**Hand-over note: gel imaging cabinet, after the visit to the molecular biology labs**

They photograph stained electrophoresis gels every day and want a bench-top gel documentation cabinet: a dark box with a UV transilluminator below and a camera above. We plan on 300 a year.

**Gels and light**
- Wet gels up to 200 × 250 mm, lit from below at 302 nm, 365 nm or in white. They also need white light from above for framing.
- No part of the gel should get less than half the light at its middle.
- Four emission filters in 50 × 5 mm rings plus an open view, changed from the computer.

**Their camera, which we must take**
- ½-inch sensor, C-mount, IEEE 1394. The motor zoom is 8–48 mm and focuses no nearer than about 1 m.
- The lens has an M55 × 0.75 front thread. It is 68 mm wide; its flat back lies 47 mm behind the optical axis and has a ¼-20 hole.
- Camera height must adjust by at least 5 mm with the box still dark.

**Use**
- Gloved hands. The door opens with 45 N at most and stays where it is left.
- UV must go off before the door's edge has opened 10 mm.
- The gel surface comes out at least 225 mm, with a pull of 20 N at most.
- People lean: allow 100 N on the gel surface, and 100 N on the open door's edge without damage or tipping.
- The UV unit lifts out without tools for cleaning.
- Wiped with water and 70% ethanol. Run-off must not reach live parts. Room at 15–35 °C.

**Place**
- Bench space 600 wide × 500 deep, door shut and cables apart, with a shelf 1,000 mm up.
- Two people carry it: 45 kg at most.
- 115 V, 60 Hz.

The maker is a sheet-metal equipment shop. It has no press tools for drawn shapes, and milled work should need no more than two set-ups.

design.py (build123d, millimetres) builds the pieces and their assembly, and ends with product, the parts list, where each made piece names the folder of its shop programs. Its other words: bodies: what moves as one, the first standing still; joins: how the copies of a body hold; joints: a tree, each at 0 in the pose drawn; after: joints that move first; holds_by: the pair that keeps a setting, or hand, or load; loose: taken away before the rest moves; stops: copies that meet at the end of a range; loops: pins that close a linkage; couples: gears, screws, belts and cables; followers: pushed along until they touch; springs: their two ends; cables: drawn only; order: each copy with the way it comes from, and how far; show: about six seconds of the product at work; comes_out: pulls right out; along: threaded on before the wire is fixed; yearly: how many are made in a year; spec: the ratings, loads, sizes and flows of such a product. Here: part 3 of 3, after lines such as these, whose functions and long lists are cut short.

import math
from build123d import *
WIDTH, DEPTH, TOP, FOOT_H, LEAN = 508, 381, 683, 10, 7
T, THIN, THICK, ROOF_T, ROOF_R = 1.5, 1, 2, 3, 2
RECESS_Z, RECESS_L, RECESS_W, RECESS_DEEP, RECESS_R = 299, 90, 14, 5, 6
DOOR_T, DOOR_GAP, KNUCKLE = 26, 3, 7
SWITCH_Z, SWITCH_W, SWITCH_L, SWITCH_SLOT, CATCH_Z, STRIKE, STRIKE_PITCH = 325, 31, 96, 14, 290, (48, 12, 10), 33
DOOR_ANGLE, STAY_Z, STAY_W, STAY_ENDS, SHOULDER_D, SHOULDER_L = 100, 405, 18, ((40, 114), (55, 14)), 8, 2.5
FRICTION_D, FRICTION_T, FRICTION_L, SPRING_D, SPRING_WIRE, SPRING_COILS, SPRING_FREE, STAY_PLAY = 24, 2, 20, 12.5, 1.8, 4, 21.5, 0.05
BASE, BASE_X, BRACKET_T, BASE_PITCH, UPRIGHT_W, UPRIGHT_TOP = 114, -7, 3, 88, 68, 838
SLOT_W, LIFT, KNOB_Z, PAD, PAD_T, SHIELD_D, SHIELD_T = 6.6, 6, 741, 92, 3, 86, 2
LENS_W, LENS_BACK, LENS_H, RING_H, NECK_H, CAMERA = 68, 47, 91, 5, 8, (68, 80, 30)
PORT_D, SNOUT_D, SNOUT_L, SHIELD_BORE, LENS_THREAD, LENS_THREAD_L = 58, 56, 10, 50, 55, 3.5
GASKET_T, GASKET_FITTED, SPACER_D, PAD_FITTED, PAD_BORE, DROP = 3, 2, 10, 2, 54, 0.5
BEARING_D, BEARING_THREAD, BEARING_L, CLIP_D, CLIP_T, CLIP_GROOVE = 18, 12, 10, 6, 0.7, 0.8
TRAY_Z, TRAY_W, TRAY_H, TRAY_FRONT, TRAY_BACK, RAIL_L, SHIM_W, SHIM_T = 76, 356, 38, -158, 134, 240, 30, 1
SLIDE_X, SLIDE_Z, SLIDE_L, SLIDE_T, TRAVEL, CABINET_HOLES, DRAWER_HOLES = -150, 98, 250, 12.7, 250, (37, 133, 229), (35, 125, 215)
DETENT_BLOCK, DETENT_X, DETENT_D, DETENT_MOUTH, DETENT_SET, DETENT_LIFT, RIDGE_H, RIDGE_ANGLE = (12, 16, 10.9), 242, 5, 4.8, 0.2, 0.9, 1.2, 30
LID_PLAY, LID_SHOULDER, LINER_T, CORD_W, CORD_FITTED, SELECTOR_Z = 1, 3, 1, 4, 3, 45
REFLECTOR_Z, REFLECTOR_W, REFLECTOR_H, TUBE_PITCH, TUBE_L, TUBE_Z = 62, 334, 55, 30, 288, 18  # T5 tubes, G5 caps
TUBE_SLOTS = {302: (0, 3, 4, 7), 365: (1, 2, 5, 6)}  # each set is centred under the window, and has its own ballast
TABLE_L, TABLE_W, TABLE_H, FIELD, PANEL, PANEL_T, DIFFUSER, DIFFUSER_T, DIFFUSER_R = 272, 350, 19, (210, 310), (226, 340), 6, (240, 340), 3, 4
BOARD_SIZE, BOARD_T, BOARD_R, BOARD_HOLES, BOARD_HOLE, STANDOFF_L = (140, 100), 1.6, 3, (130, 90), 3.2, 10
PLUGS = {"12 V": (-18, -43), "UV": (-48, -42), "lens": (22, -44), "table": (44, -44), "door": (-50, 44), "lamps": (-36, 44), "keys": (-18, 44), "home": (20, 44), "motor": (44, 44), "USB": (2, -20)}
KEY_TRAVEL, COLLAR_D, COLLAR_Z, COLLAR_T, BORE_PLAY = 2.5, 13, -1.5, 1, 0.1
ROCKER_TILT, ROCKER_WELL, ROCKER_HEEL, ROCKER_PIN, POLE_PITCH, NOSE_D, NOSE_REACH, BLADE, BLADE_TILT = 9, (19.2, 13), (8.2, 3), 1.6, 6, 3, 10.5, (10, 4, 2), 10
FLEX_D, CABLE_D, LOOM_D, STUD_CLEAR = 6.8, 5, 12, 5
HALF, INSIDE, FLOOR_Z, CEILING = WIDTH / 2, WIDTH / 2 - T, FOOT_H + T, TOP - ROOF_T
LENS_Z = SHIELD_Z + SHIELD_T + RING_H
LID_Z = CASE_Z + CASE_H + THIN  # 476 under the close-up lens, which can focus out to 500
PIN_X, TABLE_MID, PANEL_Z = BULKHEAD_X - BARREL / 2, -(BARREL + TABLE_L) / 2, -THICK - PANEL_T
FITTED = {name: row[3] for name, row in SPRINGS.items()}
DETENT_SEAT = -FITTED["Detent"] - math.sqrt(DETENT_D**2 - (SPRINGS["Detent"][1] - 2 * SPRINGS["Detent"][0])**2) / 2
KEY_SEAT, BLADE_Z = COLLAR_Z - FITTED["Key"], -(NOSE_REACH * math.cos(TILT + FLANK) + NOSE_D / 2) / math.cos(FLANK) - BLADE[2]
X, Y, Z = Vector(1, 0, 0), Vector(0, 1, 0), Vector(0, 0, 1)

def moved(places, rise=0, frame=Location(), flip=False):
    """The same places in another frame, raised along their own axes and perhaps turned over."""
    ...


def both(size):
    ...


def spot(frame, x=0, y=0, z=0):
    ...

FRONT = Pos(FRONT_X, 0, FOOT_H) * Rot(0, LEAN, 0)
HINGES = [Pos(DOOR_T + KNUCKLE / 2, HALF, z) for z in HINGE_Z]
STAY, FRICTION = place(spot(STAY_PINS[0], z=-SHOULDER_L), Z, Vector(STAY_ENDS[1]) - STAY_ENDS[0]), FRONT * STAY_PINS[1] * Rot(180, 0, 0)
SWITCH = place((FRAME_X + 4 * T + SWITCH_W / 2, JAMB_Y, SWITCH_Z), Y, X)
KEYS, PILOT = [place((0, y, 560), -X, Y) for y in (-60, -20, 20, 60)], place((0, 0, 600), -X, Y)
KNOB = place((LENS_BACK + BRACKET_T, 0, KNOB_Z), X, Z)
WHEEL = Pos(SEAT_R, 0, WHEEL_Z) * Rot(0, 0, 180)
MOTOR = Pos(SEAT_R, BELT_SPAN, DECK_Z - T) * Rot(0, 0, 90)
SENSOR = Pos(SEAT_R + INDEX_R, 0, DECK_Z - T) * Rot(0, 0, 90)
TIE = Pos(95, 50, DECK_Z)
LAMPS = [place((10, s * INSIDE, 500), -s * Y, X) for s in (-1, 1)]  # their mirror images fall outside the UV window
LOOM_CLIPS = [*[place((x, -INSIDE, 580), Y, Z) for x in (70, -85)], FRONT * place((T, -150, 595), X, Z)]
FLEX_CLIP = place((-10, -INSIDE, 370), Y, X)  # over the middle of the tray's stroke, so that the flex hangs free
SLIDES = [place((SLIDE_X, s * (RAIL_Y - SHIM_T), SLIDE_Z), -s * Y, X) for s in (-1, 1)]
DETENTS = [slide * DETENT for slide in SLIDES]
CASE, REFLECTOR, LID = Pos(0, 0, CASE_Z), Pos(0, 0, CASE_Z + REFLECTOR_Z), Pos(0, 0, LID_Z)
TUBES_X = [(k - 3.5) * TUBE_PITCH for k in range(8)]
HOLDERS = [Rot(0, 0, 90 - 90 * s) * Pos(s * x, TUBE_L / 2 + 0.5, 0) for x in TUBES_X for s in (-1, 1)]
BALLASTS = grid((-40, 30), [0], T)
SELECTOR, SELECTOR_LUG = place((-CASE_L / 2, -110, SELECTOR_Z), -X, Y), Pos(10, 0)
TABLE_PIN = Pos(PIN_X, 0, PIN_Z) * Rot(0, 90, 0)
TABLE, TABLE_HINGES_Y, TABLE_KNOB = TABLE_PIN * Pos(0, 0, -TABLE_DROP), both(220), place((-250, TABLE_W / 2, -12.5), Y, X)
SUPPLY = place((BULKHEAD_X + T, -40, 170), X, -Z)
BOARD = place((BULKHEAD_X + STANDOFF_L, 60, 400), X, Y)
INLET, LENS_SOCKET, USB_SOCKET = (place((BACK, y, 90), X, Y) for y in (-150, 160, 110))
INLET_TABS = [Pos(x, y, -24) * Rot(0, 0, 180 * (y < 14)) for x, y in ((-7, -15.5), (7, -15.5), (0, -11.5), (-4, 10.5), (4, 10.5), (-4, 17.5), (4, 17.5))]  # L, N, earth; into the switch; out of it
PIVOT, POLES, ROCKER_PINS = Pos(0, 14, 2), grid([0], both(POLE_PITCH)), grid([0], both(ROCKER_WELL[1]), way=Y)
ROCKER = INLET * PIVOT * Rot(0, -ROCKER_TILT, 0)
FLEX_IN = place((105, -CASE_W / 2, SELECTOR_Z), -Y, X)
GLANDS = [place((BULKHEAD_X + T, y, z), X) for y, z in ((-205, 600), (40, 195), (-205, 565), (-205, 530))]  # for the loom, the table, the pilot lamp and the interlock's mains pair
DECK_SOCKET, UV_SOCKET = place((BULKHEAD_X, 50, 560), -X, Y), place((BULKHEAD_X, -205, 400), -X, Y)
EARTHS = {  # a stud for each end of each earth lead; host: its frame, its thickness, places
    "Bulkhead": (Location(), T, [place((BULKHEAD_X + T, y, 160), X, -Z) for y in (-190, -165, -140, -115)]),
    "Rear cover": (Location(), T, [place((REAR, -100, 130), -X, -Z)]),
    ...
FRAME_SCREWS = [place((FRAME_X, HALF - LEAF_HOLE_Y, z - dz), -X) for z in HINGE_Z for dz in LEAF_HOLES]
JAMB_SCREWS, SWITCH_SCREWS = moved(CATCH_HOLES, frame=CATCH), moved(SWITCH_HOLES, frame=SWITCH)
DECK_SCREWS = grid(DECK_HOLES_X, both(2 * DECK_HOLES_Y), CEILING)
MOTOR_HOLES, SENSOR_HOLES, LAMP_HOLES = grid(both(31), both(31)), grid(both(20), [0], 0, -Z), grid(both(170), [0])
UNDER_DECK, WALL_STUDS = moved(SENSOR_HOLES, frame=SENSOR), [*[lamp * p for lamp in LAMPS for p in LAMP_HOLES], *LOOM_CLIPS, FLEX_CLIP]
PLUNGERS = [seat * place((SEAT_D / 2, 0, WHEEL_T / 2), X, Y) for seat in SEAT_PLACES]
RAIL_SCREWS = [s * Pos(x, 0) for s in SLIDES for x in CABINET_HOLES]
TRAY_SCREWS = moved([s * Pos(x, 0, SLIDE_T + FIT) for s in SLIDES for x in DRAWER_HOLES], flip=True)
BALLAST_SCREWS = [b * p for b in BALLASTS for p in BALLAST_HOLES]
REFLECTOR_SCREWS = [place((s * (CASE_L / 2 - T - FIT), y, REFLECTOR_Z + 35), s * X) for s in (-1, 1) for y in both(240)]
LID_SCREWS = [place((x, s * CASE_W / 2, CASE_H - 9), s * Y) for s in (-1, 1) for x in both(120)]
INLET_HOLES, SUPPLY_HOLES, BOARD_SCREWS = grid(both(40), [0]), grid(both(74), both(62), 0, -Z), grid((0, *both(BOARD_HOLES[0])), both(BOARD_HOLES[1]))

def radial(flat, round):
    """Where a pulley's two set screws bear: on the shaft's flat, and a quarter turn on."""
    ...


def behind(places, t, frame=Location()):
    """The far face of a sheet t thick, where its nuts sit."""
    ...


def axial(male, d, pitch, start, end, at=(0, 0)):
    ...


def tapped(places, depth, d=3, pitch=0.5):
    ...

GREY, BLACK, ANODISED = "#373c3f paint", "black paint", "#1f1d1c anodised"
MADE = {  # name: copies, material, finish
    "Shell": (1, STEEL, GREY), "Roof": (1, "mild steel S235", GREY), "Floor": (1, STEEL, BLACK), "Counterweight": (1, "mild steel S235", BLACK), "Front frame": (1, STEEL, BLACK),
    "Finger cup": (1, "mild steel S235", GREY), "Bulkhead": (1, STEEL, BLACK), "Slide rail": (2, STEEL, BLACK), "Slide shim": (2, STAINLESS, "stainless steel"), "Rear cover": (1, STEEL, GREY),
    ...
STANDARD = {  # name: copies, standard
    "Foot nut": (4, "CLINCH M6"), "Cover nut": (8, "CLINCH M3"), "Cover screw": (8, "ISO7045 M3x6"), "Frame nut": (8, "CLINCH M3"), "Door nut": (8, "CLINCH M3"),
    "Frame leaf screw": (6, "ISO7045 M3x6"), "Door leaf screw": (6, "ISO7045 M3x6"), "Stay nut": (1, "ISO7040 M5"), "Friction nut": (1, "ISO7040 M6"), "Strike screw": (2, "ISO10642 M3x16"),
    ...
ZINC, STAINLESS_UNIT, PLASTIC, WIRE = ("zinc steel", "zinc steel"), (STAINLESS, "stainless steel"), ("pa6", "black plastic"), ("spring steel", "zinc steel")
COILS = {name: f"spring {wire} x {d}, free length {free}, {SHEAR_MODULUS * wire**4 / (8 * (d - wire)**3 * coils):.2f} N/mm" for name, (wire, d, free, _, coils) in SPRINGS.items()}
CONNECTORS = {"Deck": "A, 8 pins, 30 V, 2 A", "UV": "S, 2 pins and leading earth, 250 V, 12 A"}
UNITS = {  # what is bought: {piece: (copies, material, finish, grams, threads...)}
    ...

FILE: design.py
    "NEMA stepper motor 17, 42 x 34, D shaft 5, 0.26 N m, 12 V 4 W": {"Stepper motor": (1, "laminated steel", BLACK, 216, *tapped(MOTOR_HOLES, 4.5)), "Motor shaft": (1, *STAINLESS_UNIT, 4)},
    "reflective optical sensor, flanged, 5 V": {"Home sensor": (1, *PLASTIC, 4)},
    "white LED bar 180 long, 12 V 2 W": {"Overhead lamp": (2, "aluminium", "white plastic", 35)},
    "cable tie 3.6 x 140, nylon, 180 N": {"Cable tie": (1, "pa66", "black plastic", 0.3)},
    "weld stud M3 x 8, ISO 13918 PT, steel 4.8, copper plated": {"Wall stud": (8, "mild steel", "copper", 0.5, axial(True, 3, 0.5, 2, 8))},
    "open nylon cable clip 12 mm, 10 wide, for M3": {"Loom clip": (3, *PLASTIC, 1)},
    "open nylon cable clip 6.8 mm, 10 wide, for M3": {"Flex clip": (1, *PLASTIC, 0.7)},
    f"ball-bearing drawer slide 35 x 250, full extension, 25 kg, hold-in detent, {COILS['Detent']}": {
        "Cabinet rail": (2, *ZINC, 93), "Middle rail": (2, *ZINC, 87), "Drawer rail": (2, *ZINC, 70), "Detent ball": (2, "hardened steel", "hardened steel", 0.5), "Detent spring": (2, *WIRE, 0.3)},
    **{f"wafer-head screw M4 x {length}, head 8 x 1.6": {name: (6, *ZINC, 1, axial(True, 4, 0.7, 0, -length))} for name, length in (("Rail screw", 8), ("Tray screw", 6))},
    "electronic ballast for four T5 tubes of 8 W, 115 V": {"Ballast": (2, "pc", "white plastic", 190)},
    "rotary switch with knob, spindle and panel sealed, 3 positions, detent 60 N mm, 250 V 3 A": {"Selector switch": (1, *PLASTIC, 15, axial(True, 10, 0.75, -T, 7)), "Selector nut": (1, "brass", "nickel", 1, axial(False, 10, 0.75, 0, 2)), "Selector knob": (1, *PLASTIC, 6)},
    "G5 twist-lock lamp holder, snap-in, 250 V 2 A": {"Tube holder": (16, "pc", "white plastic", 4)},
    "UV-B fluorescent tube T5 16 x 288, G5, 302 nm, 8 W": {"UV tube 302 nm": (4, "glass", "#b9a6ff glass", 28)},
    "UV-A fluorescent tube T5 16 x 288, G5, 365 nm, 8 W": {"UV tube 365 nm": (4, "glass", "#8f7bff glass", 28)},
    "stainless wire cloth, 14 wires an inch, wire 0.23, 76% open, cut 226 x 130": {"Field mesh": (1, *STAINLESS_UNIT, 11)},
    "black UV-pass optical filter glass UG5 or ZWB3, 230 x 280 x 5, edges ground": {"UV filter glass": (1, "glass", "#2a1140 glass", 850)},
    "stainless wafer-head shoulder screw 4 x 3, M3 x 5": {"Top frame screw": (4, *STAINLESS_UNIT, 1, axial(True, 3, 0.5, -LID_SHOULDER, -LID_SHOULDER - 5))},
    "closed-cell silicone sponge cord 4 x 5, firm, spliced endless": {"Glass gasket": (1, "silicone", "black rubber", 9)},
    "double-sided foam glazing tape 15 x 1, closed-cell": {"Diffuser tape": (1, "foam", "black foam", 12)},
    "agarose gel 100 x 150 x 6": {"Gel": (1, "agarose", "#f0b8d0 plastic", 90)},
    "pull knob 12 x 16 with stud M4 x 6": {"Table knob": (1, *PLASTIC, 3, axial(True, 4, 0.7, 0, -6))},
    "edge-lit white LED panel 226 x 340 x 6, 12 V 6 W": {"Table lamp": (1, "aluminium", "aluminium", 380)},
    "friction torque hinge 40 x 40, 1.2 N m, countersunk for M4": {"Wall leaf": (2, "zinc die-cast", BLACK, 38), "Table leaf": (2, "zinc die-cast", BLACK, 27)},
    "enclosed power supply 12 V 50 W, 4.2 A, 99 x 82 x 30": {"Power supply": (1, "aluminium", "aluminium", 230, *tapped(SUPPLY_HOLES, 3.5))},
    f"IEC appliance inlet with switch and fuse, C14, 10 A, screwed, with a fuse 5 x 20, T 2 A, rocker {COILS['Rocker']}": {
        "Mains inlet": (1, *PLASTIC, 27), "Mains rocker": (1, "pc", "red plastic", 1.5), "Rocker plunger": (2, "pa66", "white plastic", 0.04), "Rocker spring": (2, *WIRE, 0.07), "Contact blade": (2, "brass", "silver", 0.3)},
    "circular panel socket M16, 4 pins, 125 V 5 A": {"Lens socket": (1, "zinc", "nickel", 9, axial(True, 16, 1, 0, -10), axial(True, 16, 1, 2, 8)), "Lens socket nut": (1, "brass", "nickel", 2, axial(False, 16, 1, 0, 3))},
    "circular cable plug M16, 4 pins, 125 V 5 A": {"Lens plug": (1, "zinc", "nickel", 15, axial(False, 16, 1, 2.5, 8))},
    "USB-B panel socket M22 with lead": {"USB socket": (1, *PLASTIC, 12, axial(True, 22, 1, 0, -18)), "USB socket nut": (1, *PLASTIC, 2, axial(False, 22, 1, 0, 4))},
    "nylon cable gland M16 x 1.5 with lock nut, for 4.5 to 10 mm": {"Gland": (5, *PLASTIC, 6.4, axial(True, 16, 1.5, 0, -7)), "Gland nut": (5, *PLASTIC, 1.3, axial(False, 16, 1.5, 0, 5))},
    **{f"circular connector M12 {kind}, panel, front mount, IP67": {f"{name} socket": (1, "brass", "nickel", 21, axial(True, 16, 1.5, 0, -15), axial(False, 12, 1, -5, 4)),
                                                                   f"{name} socket nut": (1, "brass", "nickel", 2.8, axial(False, 16, 1.5, 0, 3))} for name, kind in CONNECTORS.items()},
    **{f"circular cable plug M12 {kind}, straight, IP67": {f"{name} plug": (1, *PLASTIC, 23, axial(True, 12, 1, 4, -4.5))} for name, kind in CONNECTORS.items()},
    "insulated flag receptacle 4.8 x 0.8, 0.5-1.5 mm2": {"Flag terminal": (7, "tinned brass in nylon", "red plastic", 0.7)},
    "crimp ring terminal M4, 0.5-1.5 mm2": {"Earth terminal": (10, "copper, tinned", "tin", 0.6)},
}
PIECES = {name: {"folder": name.lower().replace(" ", "_"), "material": material, "finish": finish} for name, (_, material, finish) in MADE.items()}
PIECES |= {name: {"bought": standard} for name, (_, standard) in STANDARD.items()}
PIECES |= {name: {"bought": unit, "material": material, "finish": finish, "grams": grams, "threads": threads} for unit, parts in UNITS.items() for name, (_, material, finish, grams, *threads) in parts.items()}
for name, more in {"Shell": {"inside": BLACK}, "Deck screw": {"finish": GREY}, "Bracket screw": {"finish": "stainless steel"}, "Gel": {"prop": True}, "Belt": {"flexible": True}, "Cable tie": {"flexible": True},
                   "Light shield": {"threads": [axial(True, LENS_THREAD, 0.75, SHIELD_T, SHIELD_T + LENS_THREAD_L)]}, "Wheel bearing": {"threads": [axial(True, BEARING_THREAD, 1, -T, -BEARING_L)]}}.items():
    PIECES[name] |= more
COUNT = {name: row[0] for table in (MADE, STANDARD, *UNITS.values()) for name, row in table.items()}
EARTHED = [host for host, (_, _, places) in EARTHS.items() for _ in places]


def copies(*names):
    return [f"{name}-{k + 1}" for name in names for k in range(COUNT[name])]


def earth(host, *kinds):
    return [copy for kind in kinds or ("stud", "terminal", "nut") for copy, on in zip(copies(f"Earth {kind}"), EARTHED) if on == host]


def joined(how, host, *names):
    return [[copy, f"{host}-1", how] for copy in copies(*names)]


def paired(how, name, hosts):
    return [[copy, host, how] for copy, host in zip(copies(name), hosts)]


def put(names, way=None, travel=30):
    """An assembly step; names are pieces, or a list of copies."""
    step = {"put": copies(*names.split(", ")) if isinstance(names, str) else names}
    return step | ({"path": way} if isinstance(way, list) else {"from": way, "travel": travel} if way else {})


def sided(name, places, travel=10):
    """A step for each copy, along its own axis."""
    return [put([copy], Plane(p).z_dir, travel) for copy, p in zip(copies(name), places)]


def indoors(name, places, travel=15):
    """The same for copies that come through the door opening and across the chamber."""
    return [put([copy], [travel * Plane(p).z_dir, Vector(0, 0, 320) - spot(p, z=travel), -400 * X]) for copy, p in zip(copies(name), places)]


def wired(host, way, travel=30):
    return [put(earth(host, kind), way, travel) for kind in ("terminal", "nut")]


def group(name, steps, way, travel=30, **more):
    return [{"group": name, "steps": steps}, put([f"@{name}"], way, travel) | more]


def act(name, joint, to, grip, at, by, source, *curve):
    return {"act": name, "joint": joint, "from": 0, "to": to, "grip": grip, "at": at, "hold": "Shell-1", "by": by, "curve": curve, "source": source}


def sprung(name, seats, on, moves):
    """Each spring from its seat in one body to the body that it pushes."""
    return [{"copy": f"{name} spring-{k}", "from": [on, spot(seat)], "to": [f"{moves} {k}", spot(seat, z=FITTED[name])]} for k, seat in enumerate(seats, 1)]


def riding(name, track):
    return list(zip(copies(name), copies(track)))


def lead(d, colour, *points, body="cabinet"):
    """A cable through points; (body, point) puts one on another body."""
    bodies, at = zip(*[(p[0], Vector(p[1])) if isinstance(p, tuple) and len(p) == 2 else (body, Vector(p)) for p in points])
    ways = [(at[min(k + 1, len(at) - 1)] - at[max(k - 1, 0)]).normalized() for k in range(len(at))]
    return {"d": d, "finish": f"{colour} rubber", "through": list(zip(bodies, at, ways))}


def plug(name, pin=0):
    return spot(BOARD, PLUGS[name][0] + pin, PLUGS[name][1], BOARD_T)


def clipped(clip, d):
    return spot(clip, -d / 2 - 6, 0, d / 2 + 2)


def through(gland):
    return spot(gland, z=28), spot(gland, z=-14)


def along_wall(gland):
    """Through a gland and the two clips on the side wall."""
    return *through(gland), *[clip + x * X for clip in ALONG_WALL[:2] for x in (20, 0)]


def cores(name, pins, end):
    """From a plug on the board to where its cable's sheath begins."""
    return [lead(1.6, "black", plug(name, pin), plug(name, pin) + (16, 0, 0), end) for pin in pins]


OUT, RISE = Plane(FRONT).x_dir * -1, Plane(FRONT).z_dir
LIVE, NEUTRAL, GROUND, MINUS, PLUS = (spot(SUPPLY, 41, -33 + 9.5 * k, 19.5) for k in range(5))
TAGS = {host: [spot(frame * p, 17, 0, 2.15) for p in places] for host, (frame, _, places) in EARTHS.items()}
TABS, OUTLET = [spot(INLET * tab, 0, 12, -10) for tab in INLET_TABS], [spot(UV_SOCKET, x, y, -19) for x, y in ((-3, 0), (3, 0), (0, -3))]
ALONG_WALL, SWITCH_ENTRY = [clipped(clip, LOOM_D) for clip in LOOM_CLIPS], [spot(FRONT * SWITCH, x, -SWITCH_L - 22, SWITCH_W / 2) for x in both(7)]
# Where sheaths end, and their cores run on
FLEX_CASE, DECK_END, LOOM_START, TABLE_START, MAINS_PAIR = spot(CASE * FLEX_IN, z=-14), spot(TIE, 12, 0, -7), Vector(184, -30, 490), Vector(184, 90, 320), Vector(184, -150, 400)
CABLES = [  # mains cord and camera cable plug in from outside; they are left off
    lead(3.5, "black", ("camera", (22, 36, LENS_Z + LENS_H - 9)), ("camera", (32, 50, 770)), (86, 55, 747), (152, 60, 711), (196, 64, 691), (214, 72, 650), (215, 150, 250), (260, 400, 4), (353, 444, 2), (430, 403, 2), (405, 362, 2), (330, 370, 2), (265, 220, 40), spot(LENS_SOCKET, z=50), spot(LENS_SOCKET, z=34)),
    lead(3.5, "black", spot(USB_SOCKET), spot(USB_SOCKET, z=25), (250, 250, 8), (345, 415, 6), (467, 401, 2), (522, 453, 2), (612, 475, 2)),  # to the computer
    *[lead(2, colour, TABS[k], spot(INLET, x, -30, -34), spot(INLET, x, -10, -34), TABS[k + 3]) for k, x, colour in ((0, -20, "brown"), (1, 20, "blue"))],
    *[lead(2, colour, tab, tab + (6, 12, 10), (180, -90, 115), end) for tab, colour, end in ((TABS[5], "brown", LIVE), (TABS[6], "blue", NEUTRAL))],
    lead(2, "green", TABS[2], spot(INLET, -15, -45, -34), spot(INLET, -40, -20, -34), TAGS["Bulkhead"][0]),
    *[lead(2, "green", start, tag + (18, 0, -15), tag) for start, tag in zip((OUTLET[2], GROUND, *TAGS["Rear cover"]), TAGS["Bulkhead"][1:])],
    lead(2, "green", *TAGS["Front frame"], spot(FRONT, 55, 190, 300), ("door", spot(FRONT, 40, 170, 320)), ("door", *TAGS["Door liner"])),
    # The UV live runs through the relay, then through the door switch, to the socket; the pilot lamp lies across the socket
    lead(2, "brown", LIVE, (182, -95, 150), (180, -85, 290), plug("UV", -5)),
    lead(2, "brown", plug("UV", 5), (180, -20, 335), MAINS_PAIR),
    lead(6, "black", MAINS_PAIR, (190, -180, 490), *along_wall(GLANDS[3]), (-100, -215, 510), SWITCH_ENTRY[0]),
    lead(2, "brown", MAINS_PAIR, (186, -185, 390), OUTLET[0]),
    lead(2, "blue", NEUTRAL, (185, -100, 160), (186, -200, 370), OUTLET[1]),
    lead(CABLE_D, "black", spot(UV_SOCKET, z=-19), (190, -222, 450), *along_wall(GLANDS[2]), ALONG_WALL[2], spot(FRONT * PILOT, -30, 0, -50), spot(FRONT * PILOT, z=-30)),
    *[lead(2, colour, start, (182, 10, 125), (182, 20, 320), plug("12 V", pin)) for start, colour, pin in ((PLUS, "red", 2.5), (MINUS, "black", -2.5))],
    lead(4, "grey", plug("lens"), (178, 100, 300), (172, 160, 120), spot(LENS_SOCKET, z=-10)),
    lead(4, "grey", plug("USB"), (186, 64, 340), (170, 110, 125), spot(USB_SOCKET, z=-18)),
    *cores("table", both(2.5), TABLE_START),
    lead(CABLE_D, "black", TABLE_START, (190, 55, 230), *through(GLANDS[1]), (136, 50, 220), ("table", spot(TABLE, -14, 60, -28)), ("table", spot(TABLE, -PIN_X + PANEL[0] / 2, 60, PANEL_Z + 3))),
    *cores("door", both(2.5), LOOM_START), *cores("lamps", both(2.5), LOOM_START), *cores("keys", (-5, -2.5, 0, 2.5, 5), LOOM_START),
    lead(6, "black", LOOM_START, (188, -160, 590), *along_wall(GLANDS[0])),
    lead(CABLE_D, "black", ALONG_WALL[1], (-93, -215, 510), SWITCH_ENTRY[1]),
    *[lead(1.6, "black", ALONG_WALL[1], *by, spot(lamp, -70, y, 20), spot(lamp, -70, y, 9)) for lamp, by in zip(LAMPS, ([], [ALONG_WALL[2], *[spot(FRONT, 15, y, 580) for y in (-100, 150, 200)]])) for y in both(5)],
    *[lead(1.6, "black", *ALONG_WALL[1:], spot(FRONT * key, x, 0, -50), spot(FRONT * key, x, 0, -33)) for key in KEYS for x in both(8)],
    *cores("home", (-2.5, 0, 2.5), spot(DECK_SOCKET, z=-19)), *cores("motor", both(2.5) + both(7.5), spot(DECK_SOCKET, z=-19)),
    lead(CABLE_D, "black", spot(DECK_SOCKET, z=50), (70, 50, 580), spot(TIE, -15, 0, -9), DECK_END),
    *[lead(1.6, "black", DECK_END, spot(SENSOR, pin, 0, -20), spot(SENSOR, pin, 0, -8)) for pin in (-2.5, 0, 2.5)],
    *[lead(1.6, "black", DECK_END, spot(MOTOR, pin, -40, -28), spot(MOTOR, pin, -21.15, -28)) for pin in both(2.5) + both(7.5)],
    lead(FLEX_D, "black", spot(UV_SOCKET, z=50), (20, -235, 420), *[clipped(FLEX_CLIP, FLEX_D) - z * Z for z in both(20)], *[("tray", p) for p in (spot(CASE * FLEX_IN, 0, 35, 60), *through(CASE * FLEX_IN))]),
    lead(2, "green", FLEX_CASE, TAGS["UV case"][0], body="tray"),
    lead(2, "green", TAGS["UV case"][1], (60, 160, 115), *[spot(REFLECTOR, 70, REFLECTOR_W / 2 + 1.5, z) for z in (-5, 5, REFLECTOR_H - 8, REFLECTOR_H)], *TAGS["Top frame"], body="tray"),
    lead(2, "brown", FLEX_CASE, (75, -125, 125), spot(CASE * SELECTOR, 0, 0, -21.5), body="tray"),
    *[lead(2, "brown", spot(CASE * SELECTOR, x, 6, -21.5), spot(CASE * b, -8, -110, 25), spot(CASE * b, -8, -88, 15), body="tray") for x, b in zip((-8, 8), BALLASTS)],
    *[lead(2, "blue", start, spot(CASE * b, 35, -110, 22), spot(CASE * b, 8, -88, 15), body="tray") for start, b in zip((FLEX_CASE, spot(CASE * BALLASTS[1], 8, -88, 15)), BALLASTS[::-1])],
    *[lead(1.6, "white", spot(CASE * BALLASTS[k // 2 in TUBE_SLOTS[365]], 2 * k - 15 + pin / 3, 80 * (k % 2 * 2 - 1), 28), spot(REFLECTOR * h, pin, 4.5, -20), spot(REFLECTOR * h, pin, 4.5, -8), body="tray") for k, h in enumerate(HOLDERS) for pin in (-3, 3)],
]
FRAME_STEPS = [put("Front frame"), *sided("Frame nut", behind(FRAME_SCREWS + JAMB_SCREWS, T, FRONT)), put("Switch nut", -Y, 10), put(earth("Front frame", "stud"), OUT), put("Finger cup", -Y)]
DECK_STEPS = [
    put("Wheel deck"), *sided("Deck nut", behind(DECK_SCREWS + UNDER_DECK, T)), put("Wheel bearing", Z), put("Bearing nut", -Z), put("Stepper motor, Motor shaft", -Z), put("Motor screw", Z),
    put("Home sensor", -Z, 35), put("Sensor screw", -Z), put("Cable tie") | {"in_place": "tied"}, put("Motor pulley", Z), *sided("Motor set screw", radial(0, 0)), put("Wheel pulley", Z),
    put("Belt") | {"in_place": "wound"},  # looped over the flanges, then tightened by sliding the motor
    put("Wheel axle", Z, 45), *[put([copy], [20 * way, 60 * Z]) for copy, way in zip(copies("Wheel set screw"), (X, Y))], put("Axle clip", X, 15),
    *group("wheel", [put("Filter wheel"), *sided("Ball plunger", moved(PLUNGERS, frame=WHEEL), 12)], Z), put("Wheel screw", Z), put("Orange filter, Blue filter, Green filter, Red filter", Z),
]
TABLE_STEPS = [
    put("Table frame"), put("Table stud", X), put("Wall leaf, Table leaf", -Z), put("Table leaf screw", -Z), put("Table leaf nut", Z),
    put("Table lamp", -X), put("Table nut", -X), put("Table knob", Y), put("Table knob nut", [-5 * Y, -20 * X]), put("Buffer", -X), put("Diffuser tape", X), put("Diffuser", X),
]
DOOR_STEPS = [
    put("Door liner"), put("Door nut, Tongue nut", OUT), put(earth("Door liner", "stud"), OUT), put("Stay rib", OUT), put("Door skin", OUT, 40), put("Interlock tongue", -OUT), put("Tongue screw", -OUT),
    put("Catch strike", -OUT), put("Strike screw", -OUT), put("Door leaf", -OUT), put("Door leaf screw", -OUT), *wired("Door liner", -OUT),
]
STAY_STEPS = [put("Friction pin"), put("Stay spring", RISE, 35), put(["Friction washer-2"], RISE), put("Door stay", RISE), put(["Friction washer-1"], RISE)]
LID_STEPS = [
    put("Top frame"), put("Glass ledge", -Z), put("Field mesh", -Z), put(earth("Top frame", "stud"), Z), put("Glass pad", Z), *group("glass", [put("UV filter glass"), put("Glass gasket", Z)], Z), *wired("Top frame", -Z),
]
CASE_STEPS = [
    put("UV case"), *sided("Case nut", behind(LID_SCREWS + BALLAST_SCREWS, T)), put(earth("UV case", "stud"), -Z), put("Case foot", -Z), *wired("UV case", Z, 140), put(["Gland-5"], -Y), put(["Gland nut-5"], [15 * Y, 110 * Z]),
    put("Ballast", Z, 140), put("Ballast screw", Z, 140), put("Selector switch", [25 * X, 110 * Z]), put("Selector nut", -X), put("Selector knob", -X),
    *group("lamps", [put("Reflector"), *sided("Reflector nut", behind(REFLECTOR_SCREWS, THIN)), put("Tube holder", Z, 70)], Z, 80), *sided("Reflector screw", REFLECTOR_SCREWS),
    *[put([copy], Z, 70) | {"turn": {"at": spot(REFLECTOR, TUBES_X[k], 0, TUBE_Z), "axis": Y, "angle": 90}} for nm, slots in TUBE_SLOTS.items() for copy, k in zip(copies(f"UV tube {nm} nm"), slots)],
    *group("lid", LID_STEPS, Z), *sided("Top frame screw", LID_SCREWS),
]
TRAY_STEPS = [
    put("Tray"), *sided("Tray nut", behind(TRAY_SCREWS, T)), put("Tray stud", -Z), *sided("Drawer rail", moved(SLIDES, flip=True)), *sided("Tray screw", TRAY_SCREWS), *group("case", CASE_STEPS, Z, 45),
]
COVER_STEPS = [
    put("Rear cover"), put(earth("Rear cover", "stud"), X), put("Cover seal", Z), *wired("Rear cover", -X), put("Mains inlet, Mains rocker, Rocker plunger, Rocker spring, Contact blade", X, 40), put("Inlet screw", X), put("Inlet nut", -X), put("Flag terminal", -X),
    put("Lens socket, USB socket", X), put("Lens socket nut, USB socket nut", -X),
]
OPEN, MIDDLES = {"door": DOOR_ANGLE}, dict.fromkeys(("middle 1", "middle 2"), TRAVEL / 2)
DRAWN = MIDDLES | {"tray": TRAVEL}

ACTS = [
    act("key press", "mains", 2 * ROCKER_TILT, "Mains rocker-1", spot(INLET, 7, 14, 6), copies("Rocker spring") + riding("Rocker plunger", "Contact blade"), "worked", (0, 0), (0.3, 5), (7.5, 4), (9, 2), (10.5, -0.3), (2 * ROCKER_TILT, -1.5)),
    # At the door's edge the magnet gives 54 N, lean and stay 3 N, and the seal pushes back with 17 N; then the tongue leaves its switch, and the stay rubs
    act("door", "door", DOOR_ANGLE, "Door skin-1", spot(FRONT, DOOR_T, -HALF, RECESS_Z), ["Magnetic catch-1", ["Door seal-1", "Door liner-1"], ["Door stay-1", "Friction washer-1"], "cam in the bought door switch"], "worked",
        (0, 0), (0.05, 40), (0.3, 4), (0.6, 12), (2, 5), (20, 17), (45, 23), (DOOR_ANGLE, 17)),
    act("drawer", "tray", TRAVEL, "Tray-1", (TRAY_FRONT + T, 0, TRAY_Z + TRAY_H - 6), copies("Detent spring") + riding("Detent ball", "Drawer rail"), "worked",
        (0, 0), (0.1, 14), (1, 15.5), (2.2, 5), (3.5, -5), (4.7, -3.5), (5, 3), (TRAVEL, 3)),
    act("lift", "gel", 60, "Gel-1", (0, 0, LID_Z + 3), ["suction"], "its weight, and a guess for the wet film", (0, 0), (1, 2), (5, 0.9), (60, 0.9)),
    act("knob detent", "wavelength", 30, "Selector knob-1", spot(CASE * SELECTOR, z=18), ["detent in the bought switch"], "usual values", (0, 0), (8, 60), (15, 0), (30, 0)),
    act("lower white table", "table", 90, "Table knob-1", spot(TABLE * TABLE_KNOB, z=12), ["friction cartridges of the bought hinges"], "worked", (0, 0), (2, 9.5), (45, 4), (90, 2)),
    act("key press", "key 1", KEY_TRAVEL, "Key button-1", spot(FRONT * KEYS[0], z=2.3), ["Key spring-1"], "data sheet", (0, 0), (0.1, 2), (KEY_TRAVEL, 4)),
    act("loosen camera knob", "knob", 360, "Clamp knob-1", spot(KNOB, z=19), [["Clamp knob-1", "Camera bracket-1"]], "usual values", (0, 0), (3, 600), (20, 10), (360, 10)),
    act("lift", "camera", LIFT, "Zoom lens-1", (0, 0, LENS_Z + LENS_H / 2), [], "worked", (0, 7), (LIFT, 7)),
]
product = {
    "name": "Gel documentation cabinet",
    "yearly": 300,
    "pieces": PIECES,
    "bodies": {
        "cabinet": copies("Shell"),
        "door": copies("Door skin", "Door liner", "Door leaf", "Door nut", "Door leaf screw", "Interlock tongue", "Tongue nut", "Tongue screw", "Catch strike", "Strike screw", "Stay rib", "Stay pin", "Stay nut") + earth("Door liner"),
        "stay": copies("Door stay"),
        "tray": copies("Tray", "Drawer rail", "Tray nut", "Tray screw", "Tray stud", "UV case", "Case nut", "Case foot", "Ballast", "Ballast screw", "Selector switch", "Selector nut", "Reflector", "Reflector nut", "Reflector screw", "Tube holder",
                       "UV tube 302 nm", "UV tube 365 nm", "Top frame", "Top frame screw", "Glass gasket", "UV filter glass", "Glass pad", "Glass ledge", "Field mesh") + ["Gland-5", "Gland nut-5", *earth("UV case"), *earth("Top frame")],
        **{f"middle {k + 1}": [copy] for k, copy in enumerate(copies("Middle rail"))},
        **{f"ball {k + 1}": [copy] for k, copy in enumerate(copies("Detent ball"))},
        "selector": copies("Selector knob"),
        "gel": copies("Gel"),
        "table": copies("Table frame", "Diffuser", "Diffuser tape", "Table lamp", "Table stud", "Table nut", "Table knob", "Table knob nut", "Buffer", "Table leaf", "Table leaf screw", "Table leaf nut"),
        "wheel": copies("Filter wheel", "Wheel axle", "Axle clip", "Wheel screw", "Orange filter", "Blue filter", "Green filter", "Red filter", "Ball plunger", "Wheel pulley", "Wheel set screw"),
        "rotor": copies("Motor shaft", "Motor pulley", "Motor set screw"),
        "camera": copies("Camera", "Camera socket", "Zoom lens", "Close-up lens", "Light shield"),
        "knob": copies("Clamp knob"),
        "rocker": copies("Mains rocker", "Rocker spring"),
        **{f"plunger {k + 1}": [copy] for k, copy in enumerate(copies("Rocker plunger"))},
        **{f"button {k + 1}": [copy] for k, copy in enumerate(copies("Key button"))},
    },
    "joins": [  # seams that light could pass are TIG welded all along, and ground flush outside; lapped flanges are spot welded
        *joined("weld", "Shell", "Roof", "Floor", "Front frame", "Finger cup", "Bulkhead", "Slide rail", "Wall stud"), *joined("weld", "Floor", "Slide rail", "Front frame", "Bulkhead", "Counterweight"), *joined("weld", "Roof", "Bulkhead"),
        *joined("weld", "Front frame", "Finger cup"), *joined("weld", "Door liner", "Door skin", "Stay rib"), *joined("weld", "Top frame", "Glass ledge"), *joined("weld", "Glass ledge", "Field mesh"),
        *joined("press", "Floor", "Foot nut"), *joined("press", "Shell", "Cover nut"), *joined("press", "Roof", "Roof nut"), *joined("press", "Camera keeper", "Keeper nut"), *joined("press", "Front frame", "Frame nut", "Switch nut"), *joined("press", "Door liner", "Door nut", "Tongue nut"),
        *joined("press", "Bulkhead", "Standoff"), *joined("press", "Wheel deck", "Deck nut"), *paired("press", "Rail nut", sorted(3 * copies("Slide rail"))), *joined("press", "Tray", "Tray nut", "Tray stud"), *joined("press", "UV case", "Case nut"),
        *joined("press", "Reflector", "Reflector nut"), *joined("press", "Table frame", "Table stud"), *paired("press", "Earth stud", [f"{host}-1" for host in EARTHED]),
        *joined("press", "Glass gasket", "Glass ledge", "UV filter glass"), *joined("press", "Mains inlet", "Flag terminal"), *joined("rests", "Tray", "Case foot"),
        *joined("glue", "Diffuser tape", "Table frame", "Diffuser"), *joined("glue", "UV case", "Case foot"), *joined("glue", "Rear cover", "Cover seal"),
        *joined("glue", "Front frame", "Door seal"), *joined("glue", "Camera bracket", "Foam pad"), *joined("glue", "Table lamp", "Buffer"), *joined("glue", "Bulkhead", "Wall buffer"),
        # The glue of these is thread lock
        *joined("glue", "Wheel axle", "Wheel screw"), *joined("glue", "Wheel pulley", "Wheel set screw"), *joined("glue", "Motor pulley", "Motor set screw"), *joined("glue", "Filter wheel", "Ball plunger"),
        *joined("glue", "Wheel bearing", "Bearing nut"), *joined("glue", "Stepper motor", "Motor screw"), *joined("glue", "Table knob", "Table knob nut"),
        *joined("snap", "Reflector", "Tube holder"), *joined("tie", "Wheel deck", "Cable tie"),
    ],
    "joints": [
        {"name": "door", "type": "hinge", "on": "cabinet", "moves": "door", "at": spot(FRONT * HINGES[0]), "axis": -RISE, "range": [0, DOOR_ANGLE], "holds_by": ["Friction washer-2", "Door stay-1"]},
        {"name": "stay", "type": "hinge", "on": "door", "moves": "stay", "at": spot(FRONT * STAY), "axis": RISE},
        *[{"name": f"middle {k + 1}", "type": "slide", "on": "cabinet", "moves": f"middle {k + 1}", "at": spot(slide), "axis": -X, "range": [0, TRAVEL / 2], "after": OPEN} for k, slide in enumerate(SLIDES)],
        {"name": "tray", "type": "slide", "on": "cabinet", "moves": "tray", "at": spot(SLIDES[0]), "axis": -X, "range": [0, TRAVEL], "after": OPEN | MIDDLES},  # it draws the middle rails with it
        *[{"name": f"detent {k + 1}", "type": "slide", "on": "cabinet", "moves": f"ball {k + 1}", "at": spot(ball), "axis": -Plane(ball).z_dir, "range": [-DETENT_SET, RIDGE_H]} for k, ball in enumerate(DETENTS)],
        {"name": "wavelength", "type": "hinge", "on": "tray", "moves": "selector", "at": spot(CASE * SELECTOR), "axis": X, "range": [-30, 30], "holds_by": copies("Selector knob", "Selector switch"), "after": OPEN},
        {"name": "gel", "type": "slide", "on": "tray", "moves": "gel", "at": (0, 0, LID_Z), "axis": Z, "range": [0, 800], "loose": True, "after": OPEN | DRAWN},  # lifted a little and carried off
        {"name": "table", "type": "hinge", "on": "cabinet", "moves": "table", "at": spot(TABLE_PIN), "axis": -Y, "range": [0, 90], "holds_by": ["Table leaf-1", "Wall leaf-1"], "after": OPEN},
        {"name": "motor", "type": "hinge", "on": "cabinet", "moves": "rotor", "at": spot(MOTOR), "axis": Z},
        {"name": "wheel", "type": "hinge", "on": "cabinet", "moves": "wheel", "at": spot(WHEEL), "axis": Z},
        {"name": "camera", "type": "slide", "on": "cabinet", "moves": "camera", "at": spot(KNOB), "axis": Z, "range": [-DROP, LIFT], "after": {"knob": 360}, "holds_by": copies("Clamp knob", "Camera bracket")},
        {"name": "knob", "type": "screw", "on": "camera", "moves": "knob", "at": spot(KNOB), "axis": X, "pitch": 1.27, "range": [0, 1800], "comes_out": True},
        {"name": "mains", "type": "hinge", "on": "cabinet", "moves": "rocker", "at": spot(ROCKER), "axis": Z, "range": [0, 2 * ROCKER_TILT], "holds_by": ["Rocker plunger-1", "Contact blade-1"]},
        *[{"name": f"pole {k + 1}", "type": "slide", "on": "rocker", "moves": f"plunger {k + 1}", "at": spot(ROCKER * pole, z=-NOSE_REACH), "axis": Plane(ROCKER).z_dir, "range": [-0.2, 0.6]} for k, pole in enumerate(POLES)],
        *[{"name": f"key {k + 1}", "type": "slide", "on": "cabinet", "moves": f"button {k + 1}", "at": spot(FRONT * key), "axis": -OUT, "range": [0, KEY_TRAVEL]} for k, key in enumerate(KEYS)],
    ],
    "stops": [
        {"joint": "door", "at": 0, "between": copies("Catch strike", "Magnetic catch")}, {"joint": "door", "at": DOOR_ANGLE, "between": ["Door stay-1", "Friction pin-1"]},
        {"joint": "table", "at": 0, "between": ["Diffuser-1", "Wall buffer-1"]}, {"joint": "table", "at": 90, "between": ["Buffer-1", "Top frame-1"]},
        *[{"joint": "camera", "at": at, "between": copies("Clamp knob", "Camera bracket")} for at in (-DROP, LIFT)],
        {"joint": "tray", "at": 0, "between": ["Drawer rail-1", "Cabinet rail-1"]}, *[{"joint": "mains", "at": at, "between": copies("Mains rocker", "Mains inlet")} for at in (0, 2 * ROCKER_TILT)],
        *[{"joint": f"key {k + 1}", "at": at, "between": pair} for k, pair in enumerate(riding("Key button", "Key switch")) for at in (0, KEY_TRAVEL)],
    ],
    "followers": [{"joint": f"{joint} {k + 1}", "between": pair, "toward": -1} for joint, *names in (("detent", "Detent ball", "Drawer rail"), ("pole", "Rocker plunger", "Contact blade")) for k, pair in enumerate(riding(*names))],
    "springs": [*sprung("Detent", moved(DETENTS, DETENT_SEAT), "cabinet", "ball"), *sprung("Rocker", behind(POLES, 0, ROCKER), "rocker", "plunger"), *sprung("Key", moved(KEYS, KEY_SEAT, FRONT), "cabinet", "button")],
    "loops": [{"between": ["stay", "cabinet"], "type": "slot", "at": spot(FRICTION, z=FRICTION_T + THICK / 2), "axis": RISE, "along": Plane(FRONT * STAY).x_dir}],
    "couples": [{"follows": "wheel", "drive": "motor", "between": copies("Wheel pulley", "Motor pulley"), "belt": "Belt-1"}],
    "cables": CABLES,
    "order": [  # painted pieces are clinched, welded, then coated with threads and earth seats masked; the others are finished before they are clinched
        put("Floor"), put("Foot nut", Z), put("Counterweight", Z), *group("frame", FRAME_STEPS, OUT),
        *[step for k, way in enumerate((-Y, Y)) for step in group(f"rail {k + 1}", [put([f"Slide rail-{k + 1}"]), put(copies("Rail nut")[3 * k:3 * k + 3], way)], Z)],
        *group("shell", [put("Shell"), put("Cover nut", -X), *sided("Wall stud", WALL_STUDS)], RISE, 700),
        *group("bulkhead", [put("Bulkhead"), put("Standoff", -X), put(earth("Bulkhead", "stud"), -X)], Z, 700), *group("roof", [put("Roof"), put("Roof nut", -Z)], Z), put("Foot", -Z),
        *group("deck", DECK_STEPS, [-300 * Z, -400 * X]), put("Deck screw", Z),
        put(copies("Gland")[:4], X, 60), *indoors("Gland nut", behind(GLANDS, T)), *indoors("Deck socket", [DECK_SOCKET], 25), *indoors("UV socket", [UV_SOCKET], 25),
        put("Deck socket nut, UV socket nut", X, 60), *indoors("Deck plug", [DECK_SOCKET]),
        put("Power supply", X, 60), put("Supply washer", -X), put("Supply screw", -X), put("Control board", X, 60), put("Board screw", X, 60),
        *wired("Bulkhead", X, 60), *wired("Front frame", [-30 * OUT, -100 * Z, -300 * X]), put("Key switch, Key button, Key spring", OUT, 40), put("Key nut", [-60 * OUT, -300 * Z, -300 * X]),
        put("Pilot lamp", OUT, 40), put("Pilot nut", [-40 * OUT, -50 * Z, 60 * X, -250 * Z, -300 * X]), *indoors("Overhead lamp", LAMPS), *indoors("Loom clip", LOOM_CLIPS), *indoors("Flex clip", [FLEX_CLIP]),
        *indoors("Wall washer", WALL_STUDS), *indoors("Wall nut", WALL_STUDS), put("Wall buffer", -X),
        *group("table", TABLE_STEPS, [-60 * X, -140 * Z, -400 * X]), put("Wall leaf screw", -X), put("Wall leaf nut", X, 60),
        put("Magnetic catch", OUT), put("Catch screw", Y), put("Interlock switch", [20 * Y, -40 * RISE, 80 * OUT]), *indoors("Switch screw", moved(SWITCH_SCREWS, frame=FRONT), 40), put("Door seal", OUT),
        put("Slide shim", -X, 340), put("Cabinet rail, Middle rail, Detent ball, Detent spring", -X, 340), *sided("Rail screw", RAIL_SCREWS, 20), *group("tray", TRAY_STEPS, -X, 340), *indoors("UV plug", [UV_SOCKET], 40), put("Gel", [20 * Z, -300 * X]),
        *group("cover", COVER_STEPS, X, 40), put("Cover screw", X), put("Lens plug", X),
        put("Frame leaf", OUT), put("Frame leaf screw", OUT), *group("stay", STAY_STEPS, [-20 * RISE, 30 * Y, 300 * OUT]), put("Friction nut", [12 * RISE, -30 * OUT, -70 * RISE, 300 * OUT]),
        *group("door", DOOR_STEPS, [20 * RISE, 100 * Y], turn={"at": spot(FRONT * HINGES[0]), "axis": -RISE, "angle": DOOR_ANGLE}),
        put("Stay pin", [-40 * RISE, 300 * OUT]), put("Stay nut", [10 * RISE, -30 * OUT, -60 * RISE, 300 * OUT]),  # the door stands open for these two
        put("Base gasket", Z), put("Gasket spacer", Z), put("Camera bracket", Z), put("Bracket screw", Z), put("Foam pad", Z, 160),
        *group("camera", [put("Zoom lens"), put("Close-up lens", -Z), put("Light shield", -Z), put("Camera, Camera socket", Z)], Z, 170), put("Clamp knob", X),
        *group("keeper", [put("Camera keeper"), put("Keeper nut", -X)], [-4 * X, 40 * Z]), put("Keeper screw", X),
    ],
    "show": [
        {"move": OPEN, "seconds": 1.2}, {"move": DRAWN, "seconds": 1}, {"move": {"wavelength": 30}, "seconds": 0.4}, {"move": dict.fromkeys(DRAWN, 0), "seconds": 1},
        {"move": {"table": 90}, "seconds": 0.7}, {"move": {"table": 0}, "seconds": 0.7}, {"move": {"door": 0}, "seconds": 1}, {"move": {"motor": 1080}, "light": True, "seconds": 1},
    ],
    "spec": {
        "size": [None, WIDTH, UPRIGHT_TOP], "grams": 42000, "volts": 115, "watts": 70,
        "mates": [["Camera-1", "C-mount female"], ["Zoom lens-1", "C-mount male"]],
        "wetted": copies("UV filter glass", "Top frame", "Glass ledge", "Glass gasket", "Diffuser"), "meets": ["water", "ethanol"], "range_c": [15, 35],
        "loads": [{"joint": "door", "newtons": 100}, {"on": "UV filter glass-1", "newtons": 100}],
        "acts": ACTS,
    },
}
